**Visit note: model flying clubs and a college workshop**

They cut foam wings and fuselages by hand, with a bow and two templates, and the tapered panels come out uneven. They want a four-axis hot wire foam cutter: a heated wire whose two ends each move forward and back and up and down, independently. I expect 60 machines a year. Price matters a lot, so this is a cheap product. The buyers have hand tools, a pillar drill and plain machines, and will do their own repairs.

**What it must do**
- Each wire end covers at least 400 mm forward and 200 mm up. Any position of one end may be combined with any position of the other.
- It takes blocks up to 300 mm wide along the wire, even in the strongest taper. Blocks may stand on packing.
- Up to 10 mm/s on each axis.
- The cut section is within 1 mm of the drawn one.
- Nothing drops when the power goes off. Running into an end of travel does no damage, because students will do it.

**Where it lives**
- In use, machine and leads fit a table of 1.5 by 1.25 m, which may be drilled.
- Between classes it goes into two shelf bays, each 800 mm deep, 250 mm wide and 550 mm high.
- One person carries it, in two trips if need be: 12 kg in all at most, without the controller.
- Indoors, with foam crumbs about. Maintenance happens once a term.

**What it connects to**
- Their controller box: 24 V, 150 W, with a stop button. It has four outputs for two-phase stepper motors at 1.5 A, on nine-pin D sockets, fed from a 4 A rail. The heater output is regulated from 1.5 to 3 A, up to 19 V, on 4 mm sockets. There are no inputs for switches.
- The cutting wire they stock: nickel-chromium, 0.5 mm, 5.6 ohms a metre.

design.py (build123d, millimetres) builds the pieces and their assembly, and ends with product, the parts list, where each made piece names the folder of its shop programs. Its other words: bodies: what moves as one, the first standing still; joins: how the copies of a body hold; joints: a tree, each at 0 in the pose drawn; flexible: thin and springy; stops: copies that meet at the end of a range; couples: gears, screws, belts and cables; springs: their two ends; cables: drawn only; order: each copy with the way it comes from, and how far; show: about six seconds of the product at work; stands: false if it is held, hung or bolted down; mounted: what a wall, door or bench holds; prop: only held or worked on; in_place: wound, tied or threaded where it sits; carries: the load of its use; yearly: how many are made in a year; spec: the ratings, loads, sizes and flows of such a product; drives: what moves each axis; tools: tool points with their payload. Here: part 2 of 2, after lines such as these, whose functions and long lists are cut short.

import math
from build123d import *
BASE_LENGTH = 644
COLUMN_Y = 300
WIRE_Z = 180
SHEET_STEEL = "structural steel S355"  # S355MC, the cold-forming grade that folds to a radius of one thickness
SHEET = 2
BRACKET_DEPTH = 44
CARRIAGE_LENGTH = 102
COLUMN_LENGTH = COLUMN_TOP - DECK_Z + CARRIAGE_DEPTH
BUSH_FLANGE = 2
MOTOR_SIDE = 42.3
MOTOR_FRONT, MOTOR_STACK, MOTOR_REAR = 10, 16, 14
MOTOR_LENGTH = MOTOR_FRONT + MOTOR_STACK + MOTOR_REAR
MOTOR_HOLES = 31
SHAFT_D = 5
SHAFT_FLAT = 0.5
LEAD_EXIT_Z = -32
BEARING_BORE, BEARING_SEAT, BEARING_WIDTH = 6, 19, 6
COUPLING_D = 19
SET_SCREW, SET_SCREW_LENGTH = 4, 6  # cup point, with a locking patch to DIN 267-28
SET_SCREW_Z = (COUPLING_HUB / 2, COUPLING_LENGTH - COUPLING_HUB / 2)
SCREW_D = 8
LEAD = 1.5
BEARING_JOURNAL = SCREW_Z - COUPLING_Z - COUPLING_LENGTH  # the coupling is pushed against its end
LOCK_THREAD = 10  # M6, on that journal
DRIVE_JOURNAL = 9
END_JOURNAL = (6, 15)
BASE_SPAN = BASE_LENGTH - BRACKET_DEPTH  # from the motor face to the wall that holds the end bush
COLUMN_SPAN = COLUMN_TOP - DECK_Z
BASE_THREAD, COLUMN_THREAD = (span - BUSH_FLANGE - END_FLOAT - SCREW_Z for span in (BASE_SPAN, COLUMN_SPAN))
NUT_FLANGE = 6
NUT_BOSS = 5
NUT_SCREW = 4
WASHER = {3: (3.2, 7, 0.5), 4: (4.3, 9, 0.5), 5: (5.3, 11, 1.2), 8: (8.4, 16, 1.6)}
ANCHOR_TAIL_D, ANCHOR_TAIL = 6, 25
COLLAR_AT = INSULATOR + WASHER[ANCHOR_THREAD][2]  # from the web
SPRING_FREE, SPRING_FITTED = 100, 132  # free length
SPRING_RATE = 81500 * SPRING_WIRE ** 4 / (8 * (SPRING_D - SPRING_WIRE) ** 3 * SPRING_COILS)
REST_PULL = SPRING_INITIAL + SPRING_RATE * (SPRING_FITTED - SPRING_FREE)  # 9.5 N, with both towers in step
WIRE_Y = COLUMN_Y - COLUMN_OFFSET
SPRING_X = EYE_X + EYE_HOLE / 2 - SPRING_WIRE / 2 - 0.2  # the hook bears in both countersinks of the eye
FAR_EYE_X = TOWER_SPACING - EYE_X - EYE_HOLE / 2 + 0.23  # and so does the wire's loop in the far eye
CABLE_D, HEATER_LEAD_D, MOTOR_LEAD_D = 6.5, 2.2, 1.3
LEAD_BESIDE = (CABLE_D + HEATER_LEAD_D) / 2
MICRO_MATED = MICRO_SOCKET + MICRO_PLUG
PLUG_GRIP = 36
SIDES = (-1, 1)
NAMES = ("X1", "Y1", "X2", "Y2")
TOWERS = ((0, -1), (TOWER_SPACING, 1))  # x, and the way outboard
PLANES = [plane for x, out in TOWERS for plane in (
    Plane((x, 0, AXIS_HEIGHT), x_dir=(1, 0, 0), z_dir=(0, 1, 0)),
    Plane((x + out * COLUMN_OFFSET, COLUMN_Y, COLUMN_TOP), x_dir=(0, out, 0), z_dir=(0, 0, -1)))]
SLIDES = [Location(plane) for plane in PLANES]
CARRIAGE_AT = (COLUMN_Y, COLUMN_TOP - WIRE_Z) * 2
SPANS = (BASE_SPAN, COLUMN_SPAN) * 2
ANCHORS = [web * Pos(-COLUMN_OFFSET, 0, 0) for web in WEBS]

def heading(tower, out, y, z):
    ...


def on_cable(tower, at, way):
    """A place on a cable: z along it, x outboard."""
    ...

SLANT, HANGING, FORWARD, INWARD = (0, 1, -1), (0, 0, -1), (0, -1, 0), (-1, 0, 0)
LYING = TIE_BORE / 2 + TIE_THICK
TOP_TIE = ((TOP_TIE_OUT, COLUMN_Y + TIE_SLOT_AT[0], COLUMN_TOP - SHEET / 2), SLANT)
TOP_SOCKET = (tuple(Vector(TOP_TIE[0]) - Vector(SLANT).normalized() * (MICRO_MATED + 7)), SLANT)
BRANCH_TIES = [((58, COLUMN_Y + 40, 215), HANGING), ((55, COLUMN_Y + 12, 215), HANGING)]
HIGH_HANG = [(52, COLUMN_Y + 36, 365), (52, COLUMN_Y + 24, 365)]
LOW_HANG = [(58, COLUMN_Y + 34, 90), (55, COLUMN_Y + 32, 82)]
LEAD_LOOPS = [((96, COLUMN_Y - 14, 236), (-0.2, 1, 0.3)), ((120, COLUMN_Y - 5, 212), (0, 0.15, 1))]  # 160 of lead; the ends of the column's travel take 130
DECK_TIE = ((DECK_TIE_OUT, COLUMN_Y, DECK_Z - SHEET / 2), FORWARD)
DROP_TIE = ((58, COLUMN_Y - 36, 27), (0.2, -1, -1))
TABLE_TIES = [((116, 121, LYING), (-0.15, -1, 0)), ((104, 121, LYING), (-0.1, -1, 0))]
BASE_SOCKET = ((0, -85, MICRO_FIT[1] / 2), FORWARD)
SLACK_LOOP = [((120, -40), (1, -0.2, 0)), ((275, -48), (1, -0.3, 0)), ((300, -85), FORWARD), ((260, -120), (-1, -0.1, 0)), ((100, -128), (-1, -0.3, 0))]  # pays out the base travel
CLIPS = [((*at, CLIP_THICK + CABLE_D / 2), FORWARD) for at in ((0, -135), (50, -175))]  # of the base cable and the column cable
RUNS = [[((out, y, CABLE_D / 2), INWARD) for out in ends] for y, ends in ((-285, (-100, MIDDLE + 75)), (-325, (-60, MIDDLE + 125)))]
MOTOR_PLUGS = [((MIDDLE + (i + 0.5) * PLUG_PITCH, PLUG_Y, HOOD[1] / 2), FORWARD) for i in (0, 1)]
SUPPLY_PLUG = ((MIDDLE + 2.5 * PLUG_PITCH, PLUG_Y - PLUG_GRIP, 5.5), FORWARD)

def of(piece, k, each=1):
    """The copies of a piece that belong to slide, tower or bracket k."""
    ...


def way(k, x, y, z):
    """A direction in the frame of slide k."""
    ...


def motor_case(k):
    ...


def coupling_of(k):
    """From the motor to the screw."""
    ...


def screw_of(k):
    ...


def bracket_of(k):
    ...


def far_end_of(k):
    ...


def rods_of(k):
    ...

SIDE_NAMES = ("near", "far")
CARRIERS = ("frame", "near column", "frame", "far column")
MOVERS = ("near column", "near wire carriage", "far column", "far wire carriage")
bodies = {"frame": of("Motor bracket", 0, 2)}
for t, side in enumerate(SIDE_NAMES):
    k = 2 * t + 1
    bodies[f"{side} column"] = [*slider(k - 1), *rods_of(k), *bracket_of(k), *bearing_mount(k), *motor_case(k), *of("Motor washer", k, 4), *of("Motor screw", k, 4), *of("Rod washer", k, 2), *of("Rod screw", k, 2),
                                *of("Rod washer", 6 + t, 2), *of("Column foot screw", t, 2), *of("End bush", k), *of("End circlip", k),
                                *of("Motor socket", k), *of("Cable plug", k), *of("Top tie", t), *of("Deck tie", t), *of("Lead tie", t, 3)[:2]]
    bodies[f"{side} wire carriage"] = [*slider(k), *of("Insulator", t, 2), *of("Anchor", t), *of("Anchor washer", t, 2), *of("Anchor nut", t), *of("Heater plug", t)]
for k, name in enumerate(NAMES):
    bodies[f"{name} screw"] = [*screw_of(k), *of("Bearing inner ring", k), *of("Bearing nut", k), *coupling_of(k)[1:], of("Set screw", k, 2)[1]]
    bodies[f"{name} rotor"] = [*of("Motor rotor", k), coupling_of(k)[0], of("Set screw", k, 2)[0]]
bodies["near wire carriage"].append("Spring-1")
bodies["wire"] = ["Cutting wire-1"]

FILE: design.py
# Each slide runs from the heads of its nut screws on the motor's bracket to its bush flanges on the idle bracket or the deck.
# These gaps close without a guard, at 10 mm/s at most. The motor end is the zero of both towers: each axis is run against it at
# a quarter of its current, and the force closes in one wall, between the screw heads and the bearing 14 beside them
NUT_HEADS = WASHER[NUT_SCREW][2] + NUT_SCREW
joints, couples, stops = [], [], []
for k, name in enumerate(NAMES):
    sense = -1 if k % 2 else 1  # the columns count upward
    near_end = sense * (BRACKET_DEPTH + NUT_HEADS + CARRIAGE_LENGTH / 2 - CARRIAGE_AT[k])
    far_end = sense * (SPANS[k] - BUSH_FLANGE - CARRIAGE_LENGTH / 2 - CARRIAGE_AT[k])
    joints += [{"name": name, "type": "slide", "on": CARRIERS[k], "moves": MOVERS[k], "at": list((SLIDES[k] * Pos(0, 0, CARRIAGE_AT[k])).position), "axis": way(k, 0, 0, sense), "range": sorted((near_end, far_end))},
               *[{"name": f"{name} {shaft}", "type": "hinge", "on": CARRIERS[k], "moves": f"{name} {shaft}", "at": list(PLANES[k].origin), "axis": way(k, 0, 0, sense)} for shaft in ("screw", "rotor")]]
    couples += [{"follows": f"{name} screw", "drive": name, "ratio": -360 / LEAD, "between": [*screw_of(k), *of("Lead nut", k)]},
                {"follows": f"{name} rotor", "drive": f"{name} screw", "ratio": 1, "between": coupling_of(k)[:2]}]
    stops += [{"joint": name, "at": near_end, "between": [of("Nut screw", k, 2)[0], *bracket_of(k)]},
              {"joint": name, "at": far_end, "between": [of("Guide bush", k, 4)[2], *far_end_of(k)]}]


def slant(gap):
    """The wire's angle when its two ends are so far out of step."""
    return round(math.degrees(math.atan2(gap, FAR_EYE_X - SPRING_X)), 1)


# Wire and spring swivel in both eyes, carry no moment, and lie within 1.1 of the line between the eyes.
NEAR_EYE, SPRING_END, FAR_EYE = ([x, WIRE_Y, WIRE_Z] for x in (SPRING_X, SPRING_X + SPRING_FITTED, FAR_EYE_X))
STROKES = [span - BUSH_FLANGE - CARRIAGE_LENGTH - NUT_HEADS - BRACKET_DEPTH for span in (BASE_SPAN, COLUMN_SPAN)]
# With the eyes in opposite corners of their travel the spring is at its longest, 310, and pulls 37 N
WIRE_PULL = round(REST_PULL + SPRING_RATE * (math.hypot(FAR_EYE_X - SPRING_X, *STROKES) - (FAR_EYE_X - SPRING_X)))
ANCHOR_RATING = max(43, WIRE_PULL)  # newtons
joints.append({"name": "wire loop", "type": "ball", "on": "far wire carriage", "moves": "wire", "at": FAR_EYE, "axis": [-1, 0, 0], "slack": True,
               "range": {swing: [slant(-stroke), slant(stroke)] for swing, stroke in zip(("tilt", "lean"), STROKES)}})


def cut_to(x1, y1, x2, y2, seconds):
    """A straight cut to these four axis values."""
    return {"move": {"X1": x1, "Y1": y1, "X2": x2, "Y2": y2, "wire loop.tilt": slant(x1 - x2), "wire loop.lean": slant(y2 - y1)}, "seconds": seconds, "steady": True}


# A tapered wing: shares of the chord, from the nose over the top to the tail and back underneath.
AEROFOIL = [(0.03, 0.06), (0.12, 0.12), (0.3, 0.16), (0.55, 0.14), (0.8, 0.08), (1, 0), (0.7, -0.03), (0.35, -0.06), (0.12, -0.06), (0.03, -0.035), (0, 0)]
ROOT_CHORD, TIP_CHORD, CLEAR_OF_FOAM = 240, 170, 145
show = [cut_to(*(round(share * chord) for chord in (ROOT_CHORD, TIP_CHORD) for share in to), round(0.1 + 1.7 * math.dist(start, to), 2)) for start, to in zip([(0, 0), *AEROFOIL], AEROFOIL)]
show += [cut_to(0, CLEAR_OF_FOAM, 0, CLEAR_OF_FOAM, 1), cut_to(0, 0, 0, 0, 1)]


def put(copies, side, travel):
    return {"put": copies, "from": side, "travel": travel}


def drive_group(k):
    """A motor's bracket with the screw in its bearing, the coupling, the motor and both rods.
    The motor's hub is locked last, on a feeler gauge for the disc's float, once the rods' screws have drawn both walls onto the spacers."""
    inward, outward, open_side = way(k, 0, 0, 1), way(k, 0, 0, -1), way(k, 0, 1, 0)
    between_walls = [way(k, 0, 0, -6), way(k, 0, 50, 0)]
    feet = [] if k % 2 else [put(of("Foot nut", k, 2), [0, 0, 1], 70)]
    set_screws = of("Set screw", k, 2)
    return {"group": f"{NAMES[k]} drive", "steps": [
        {"put": bracket_of(k)}, *feet,
        {"put": [*of("Bearing outer ring", k), *of("Bearing inner ring", k)], "path": between_walls}, {"put": of("Retainer", k), "path": between_walls},
        put(of("Retainer washer", k, 2), inward, 10), put(of("Retainer screw", k, 2), inward, 15),
        put(screw_of(k), inward, 30), put(of("Bearing nut", k), outward, 45), put(coupling_of(k), outward, 40), put(set_screws[1:], open_side, 35),
        put([*motor_case(k), *of("Motor rotor", k)], outward, 30), put(of("Motor washer", k, 4), inward, 55), put(of("Motor screw", k, 4), inward, 55),
        put(of("Rod spacer", k, 2), open_side, 40), put(rods_of(k), inward, 50), put(of("Rod washer", k, 2), outward, 10), put(of("Rod screw", k, 2), outward, 20),
        put(set_screws[:1], open_side, 35)]}


def carriage_group(k):
    """A carriage with its bushes and nut, and with the anchor or the column's end bush."""
    t, inward, outward = k // 2, way(k, 0, 0, 1), way(k, 0, 0, -1)
    bushes, clips = of("Guide bush", k, 4), of("Guide circlip", k, 4)
    steps = [{"put": of("Carriage", k)}, put(bushes[:2], outward, 15), put(bushes[2:], inward, 15), put(clips[:2], inward, 12), put(clips[2:], outward, 12),
             put(of("Lead nut", k), inward, 25), put(of("Nut washer", k, 2), outward, 10), put(of("Nut screw", k, 2), outward, 15)]
    if k % 2:
        front, back = way(k, 0, -1, 0), way(k, 0, 1, 0)
        insulators, washers = of("Insulator", t, 2), of("Anchor washer", t, 2)
        steps += [put(insulators[:1], front, 10), put(washers[:1], front, 10), put(of("Anchor", t), front, 35),
                  put(insulators[1:], back, 45), put(washers[1:], back, 45), put(of("Anchor nut", t), back, 45)]
    else:
        steps += [put(of("End bush", k + 1), [0, 0, 1], 15), put(of("End circlip", k + 1), [0, 0, -1], 45)]
    return {"group": f"{NAMES[k]} carriage", "steps": steps}


def tower_steps(t):
    base, column, side, up, down, front, back = 2 * t, 2 * t + 1, SIDE_NAMES[t], [0, 0, 1], [0, 0, -1], [0, -1, 0], [0, 1, 0]
    # Each carriage goes on from the far end, and the screw is turned to draw its nut along
    upright = [drive_group(column), {"put": [f"@{NAMES[column]} drive"]},
               carriage_group(column), put([f"@{NAMES[column]} carriage"], down, COLUMN_LENGTH - CARRIAGE_AT[column] + CARRIAGE_LENGTH),
               carriage_group(base), put([f"@{NAMES[base]} carriage"], down, 50), put(of("Rod washer", 6 + t, 2), down, 10), put(of("Column foot screw", t, 2), down, 20)]
    idle = [{"put": of("Idle bracket", t)}, put(of("Foot nut", column, 2), up, 70), put(of("End bush", base), front, 15), {"put": of("End circlip", base), "path": [[0, 12, 0], [0, 0, -50]]}]
    tower = [drive_group(base), {"put": [f"@{NAMES[base]} drive"]},
             {"group": f"{side} upright", "steps": upright}, put([f"@{side} upright"], back, BASE_LENGTH - CARRIAGE_AT[base] + CARRIAGE_LENGTH),
             {"group": f"{side} idle end", "steps": idle}, put([f"@{side} idle end"], back, 70), put(of("Rod washer", 4 + t, 2), back, 10), put(of("Rod screw", 4 + t, 2), back, 20),
             put(of("Heater plug", t), way(column, 0, 1, 0), 30)]
    harness = [*of("Cable plug", t, 2), *of("Motor plug", t, 2), *of("Supply plug", t), *of("Cable clip", t, 2)]
    return [{"group": f"{side} tower", "steps": tower}, put([f"@{side} tower"], up, 30), put(harness, up, 60),
            put(of("Motor socket", base), back, 10), put(of("Motor socket", column), [-v for v in SLANT], 10),
            {"put": [*of("Top tie", t), *of("Deck tie", t), *of("Lead tie", t, 3)], "in_place": "tied"}]


def tower_cables(t):
    column, carriage = f"{SIDE_NAMES[t]} column", f"{SIDE_NAMES[t]} wire carriage"

    def point(body, at, toward, out=0, along=0):
        return [body, list((on_cable(t, at, toward) * Pos(out, 0, along)).position), heading(t, *toward)]

    # Between deck tie and clip the cable only lies on the bench and is drawn along; its points there stand on the frame
    shared = [(column, *BRANCH_TIES[t]), (column, LOW_HANG[t], HANGING), (column, *DECK_TIE), (column, *DROP_TIE),
              (column, (72, COLUMN_Y - 70, LYING), (0.5, -1, 0)), ("frame", *TABLE_TIES[t]), ("frame", (78, 14, LYING), (-0.15, -1, 0)),
              *[("frame", (*at, LYING), toward) for at, toward in SLACK_LOOP], ("frame", *CLIPS[1]), *[("frame", *p) for p in RUNS[1]]]
    cables = [{"d": CABLE_D, "finish": "#cfcdb4 plastic", "through": [point(column, *TOP_SOCKET, along=MICRO_MATED), point(column, *TOP_TIE), point(column, HIGH_HANG[t], HANGING),
                                                                      *[point(*p) for p in shared], point("frame", *MOTOR_PLUGS[1])]},
              {"d": CABLE_D, "finish": "#cfcdb4 plastic", "through": [point("frame", *BASE_SOCKET, along=MICRO_MATED), *[point("frame", *p) for p in (CLIPS[0], *RUNS[0], MOTOR_PLUGS[0])]]},
              {"d": HEATER_LEAD_D, "finish": "black rubber", "through": [[carriage, list((ANCHORS[t] * Pos(0, 0, COLLAR_AT - ANCHOR_TAIL - PLUG_GRIP)).position), heading(t, 1, 0, 0)],
                                                                         point(column, *LEAD_LOOPS[t]), *[point(*p, out=LEAD_BESIDE) for p in shared], point("frame", *SUPPLY_PLUG, along=-PLUG_GRIP)]}]
    for k, body, socket_at in ((2 * t, "frame", BASE_SOCKET), (2 * t + 1, column, TOP_SOCKET)):
        for i, colour in enumerate(("red", "black", "#6b3a22", "white")):
            across = (i - 1.5) * MOTOR_LEAD_D * 1.1
            start = list((SLIDES[k] * Pos(across, MOTOR_SIDE / 2 - 4, LEAD_EXIT_Z)).position)
            end = list((on_cable(t, *socket_at) * Pos(TOWERS[t][1] * (i // 2 - 0.5) * 3, (i % 2 - 0.5) * 3, 0)).position)
            under = [] if k % 2 else [[body, [start[0], -MOTOR_LENGTH - 2, 2], heading(t, *FORWARD)]]
            cables.append({"d": MOTOR_LEAD_D, "finish": f"{colour} plastic", "through": [[body, start, way(k, 0, 1, 0)], *under, [body, end, heading(t, *socket_at[1])]]})
    return cables


def made(folder, material, finish):
    return {"folder": folder, "material": material, "finish": finish}


def thread(male, d, pitch, start, end):
    return {"male": male, "d": d, "pitch": pitch, "from": start, "to": end}


def motor_part(material, finish, grams, **more):
    return {"bought": "stepper motor NEMA 17 x 40, 1.8 deg, 1.5 A, 0.44 N m", "material": material, "finish": finish, "grams": grams, **more}


def bought_screw(length, grams):
    return {"bought": f"lead screw Tr8x1.5 x {DRIVE_JOURNAL + BEARING_JOURNAL + length + END_JOURNAL[1]:g}, rolled, with machined ends", "material": "steel C45", "finish": "steel", "grams": grams,
            "threads": [thread(True, SCREW_D, LEAD, [0, 0, 0], [0, 0, length]), thread(True, BEARING_BORE, 1, [0, 0, LOCK_THREAD - BEARING_JOURNAL], [0, 0, -BEARING_JOURNAL])]}


STALL = 400  # newtons
POWDER = "#161618 paint"
LAMINATIONS = "electrical steel M400-50A"
TIE = {"bought": "cable tie 2.5 x 100", "material": "PA6", "finish": "white plastic", "grams": 0.3, "flexible": True}
SCREW_BEARING = {"bought": "flanged ball bearing F626-2Z, 6 x 19 x 6", "material": "bearing steel 100Cr6", "finish": "steel"}
COUPLING = {"bought": "Oldham coupling 19 x 25, bores 5 and 5, 1 N m"}
HUB = {**COUPLING, "material": "aluminium 7075-T6", "finish": "aluminium", "grams": 6,
       "threads": [thread(False, SET_SCREW, 0.7, [0, COUPLING_D / 2, SET_SCREW_Z[0]], [0, SHAFT_D / 2 - SHAFT_FLAT, SET_SCREW_Z[0]])]}
CONNECTOR = {"material": "PA6", "finish": "black plastic"}  # the crimp contacts are tinned brass
LAB_PLUG = {"bought": "4 mm laboratory plug 16 A", "material": "PVC", "finish": "#c01414 plastic", "grams": 6}  # its pin is nickel-plated brass

product = {
    "name": "Four-axis hot wire foam cutter",
    "yearly": 60,
    "pieces": {
        "Motor bracket": made("motor_bracket", SHEET_STEEL, POWDER),
        "Idle bracket": made("idle_bracket", SHEET_STEEL, POWDER),
        "Top bracket": made("top_bracket", SHEET_STEEL, POWDER),
        "Carriage": made("carriage", SHEET_STEEL, POWDER),
        "Base rod": made("base_rod", "stainless steel 303", "stainless steel"),
        "Column rod": made("column_rod", "stainless steel 303", "stainless steel"),
        "Rod spacer": made("rod_spacer", "stainless steel 303", "stainless steel"),
        "Retainer": made("retainer", "free-cutting steel 11SMnPb30", "blackened steel"),
        "Guide bush": made("guide_bush", "acetal (POM)", "black plastic"),
        "End bush": made("end_bush", "acetal (POM)", "black plastic"),
        "Lead nut": {**made("lead_nut", "brass C360", "brass"), "threads": [thread(False, SCREW_D, LEAD, [0, 0, -SHEET], [0, 0, NUT_FLANGE + NUT_BOSS])]},
        "Anchor": made("anchor", "brass C360", "nickel"),
        "Insulator": made("insulator", "phenolic laminate", "#241a14 plastic"),
        "Spring": made("spring", "spring steel", "steel"),
        "Base screw": bought_screw(BASE_THREAD, 190),
        "Column screw": bought_screw(COLUMN_THREAD, 115),
        "Bearing outer ring": {**SCREW_BEARING, "grams": 7},
        "Bearing inner ring": {**SCREW_BEARING, "grams": 2},
        "Bearing nut": {"bought": "ISO7040 M6"},
        "Retainer washer": {"bought": "DIN137 M3", "finish": "blackened steel"},
        "Retainer screw": {"bought": "ISO4762 M3x8"},
        "Coupling motor hub": HUB,
        "Coupling disc": {**COUPLING, "material": "acetal (POM)", "finish": "white plastic", "grams": 2.5},
        "Coupling screw hub": HUB,
        "Motor front cap": motor_part("aluminium A380", "aluminium", 32, threads=[thread(False, 3, 0.5, [a * MOTOR_HOLES / 2, b * MOTOR_HOLES / 2, 0], [a * MOTOR_HOLES / 2, b * MOTOR_HOLES / 2, -MOTOR_FRONT]) for a in SIDES for b in SIDES]),
        "Motor stator": motor_part(LAMINATIONS, "#1c1a1e paint", 105),
        "Motor winding": motor_part("copper", "copper", 38),
        "Motor rear cap": motor_part("aluminium A380", "aluminium", 42),
        "Motor bearing": motor_part("bearing steel 100Cr6", "steel", 5),
        "Motor tie screw": motor_part("bolt steel 23MnB4", "zinc steel", 2),
        "Motor rotor": motor_part(LAMINATIONS, "steel", 60),
        "Guide circlip": {"bought": "circlip DIN 471 - 18 x 1.2", "material": "spring steel", "finish": "blackened steel", "grams": 1.1, "flexible": True},
        "End circlip": {"bought": "circlip DIN 471 - 12 x 1", "material": "spring steel", "finish": "blackened steel", "grams": 0.5, "flexible": True},
        "Nut washer": {"bought": "DIN137 M4", "finish": "zinc steel"},
        "Nut screw": {"bought": "ISO4762 M4x8", "finish": "zinc steel"},
        "Set screw": {"bought": "ISO4026 M4x6"},
        "Motor washer": {"bought": "DIN137 M3", "finish": "zinc steel"},
        "Motor screw": {"bought": "ISO4762 M3x6"},
        "Rod washer": {"bought": "conical spring washer DIN 6796 - 5", "material": "spring steel", "finish": "blackened steel", "grams": 0.7},
        "Rod screw": {"bought": "ISO4762 M5x12", "finish": "zinc steel"},
        "Column foot screw": {"bought": "ISO7380 M5x12"},
        "Foot nut": {"bought": "CLINCH M6"},
        "Anchor washer": {"bought": "ISO7089 M8", "finish": "blackened steel"},
        "Anchor nut": {"bought": "ISO7040 M8"},
        "Heater plug": LAB_PLUG,
        "Supply plug": LAB_PLUG,
        "Motor plug": {"bought": "D-sub plug, 9 pins of 5 A, with hood", "material": "ABS", "finish": "grey plastic", "grams": 18},  # its shell, pins and screws are metal
        "Motor socket": {"bought": "Micro-Fit 3.0 socket housing with 4 crimp contacts of 5 A", **CONNECTOR, "grams": 1.2},
        "Cable plug": {"bought": "Micro-Fit 3.0 latching plug housing with 4 crimp contacts of 5 A", **CONNECTOR, "grams": 1},
        "Top tie": TIE,
        "Deck tie": TIE,
        "Lead tie": TIE,
        "Cable clip": {"bought": "self-adhesive cable clip 19 x 19", "material": "PA6", "finish": "white plastic", "grams": 0.7},
        "Cutting wire": {"bought": "nickel-chromium heating wire 0.5 x 600, 8 V 24 W", "material": "stainless steel 304", "finish": "steel", "grams": 0.9, "flexible": True},  # NiCr 80/20
        "Foam block": {"bought": "polystyrene foam board 550 x 320 x 40", "material": "foam", "finish": "#f2eef0 plastic", "grams": 245, "prop": True},
    },
    "bodies": bodies,
    # A clinch nut is pressed until the sheet flows into its undercut, a circlip is opened with pliers and let into its groove,
    # and a heater plug is held by its sprung basket and pulls out by hand
    "joins": [*[[nut, f"{'Idle' if k % 2 else 'Motor'} bracket-{k // 2 + 1}", "press"] for k in range(4) for nut in of("Foot nut", k, 2)],
              *[[bush, *of("Carriage", k), "press"] for k in range(4) for bush in of("Guide bush", k, 4)],
              *[[*of("End bush", k), *far_end_of(k), "press"] for k in range(4)],
              *[[f"Guide circlip-{i}", f"Guide bush-{i}", "snap"] for i in range(1, 17)],
              *[[f"End circlip-{i}", f"End bush-{i}", "snap"] for i in range(1, 5)],
              *[[f"Cable plug-{i}", f"Motor socket-{i}", "snap"] for i in range(1, 5)],
              *[[f"Heater plug-{i}", f"Anchor-{i}", "press"] for i in (1, 2)],
              *[[f"Top tie-{t + 1}", f"Top bracket-{t + 1}", "tie"] for t in (0, 1)],
              *[[f"Deck tie-{t + 1}", f"Carriage-{2 * t + 1}", "tie"] for t in (0, 1)]],
    "joints": joints,
    "couples": couples,
    "stops": stops,
    "springs": [{"copy": "Spring-1", "from": ["near wire carriage", NEAR_EYE], "to": ["wire", SPRING_END]}],
    # Through Tr8 x 1.5 at 25%: 0.15 N m at 400 rpm gives 150 N and 10 mm/s; 0.38 N m from rest gives 400 N
    "drives": [{"joint": name, "by": [*of("Motor stator", k), *of("Motor rotor", k)], "rated": 150, "peak": STALL, "speed": 10} for k, name in enumerate(NAMES)],
    "tools": [{"on": "Anchor-1", "at": NEAR_EYE, "payload_kg": ANCHOR_RATING / 10}, {"on": "Anchor-2", "at": FAR_EYE, "payload_kg": ANCHOR_RATING / 10}],
    "carries": [{"on": ["Anchor-1"], "newtons": ANCHOR_RATING, "way": [1, 0, 0]}, {"on": ["Anchor-2"], "newtons": ANCHOR_RATING, "way": [-1, 0, 0]}],
    # The controller is a fused and earthed box of its own, with an isolated 24 V 150 W supply; its latching stop button cuts both rails.
    # Motor rail, 24 V 4 A: four chopper drivers of 1.5 A a phase. X1, Y1, X2 and Y2 are fed through Motor plug-1 to -4,
    # each by a cable of 4 x 0.5 mm2 whose Cable plug latches in the Motor socket on the motor's four leads.
    # Each D plug lacks another of its five spare pins, and its socket has that hole stopped, so that no two axes can be swapped.
    # Heater rail, up to 19 V: a current regulator, set between 1.5 and 3 A, behind a 4 A fuse. Supply plug-1, black lead of 0.75 mm2,
    # Heater plug-1, Anchor-1, Spring-1, Cutting wire-1 (2.7 ohms), Anchor-2, Heater plug-2, black lead, Supply plug-2: 10 V in all at 3 A.
    # The steppers run open loop and the screws lock themselves: there is no brake, encoder, switch or fan.
    "cables": tower_cables(0) + tower_cables(1),
    # The spring is hooked into the wire's loop and stretched by hand to the near eye; the hot wire melts its own way into the foam
    "order": [*tower_steps(0), *tower_steps(1), put(["Foam block-1"], [0, 0, 1], 30), {"put": ["Cutting wire-1"], "in_place": "threaded"}, put(["Spring-1"], [0, 0, 1], 30)],
    "show": show,
    "stands": False,
    "mounted": [*of("Motor bracket", 0, 2), *of("Idle bracket", 0, 2), *of("Cable clip", 0, 4)],
    "spec": {"grams": 9850, "volts": 24, "watts": 150, "hot": {"Cutting wire-1": 350, "Spring-1": 70}, "loads": [{"joint": name, "newtons": STALL} for name in NAMES[:2]]},  # the far tower is the same
}
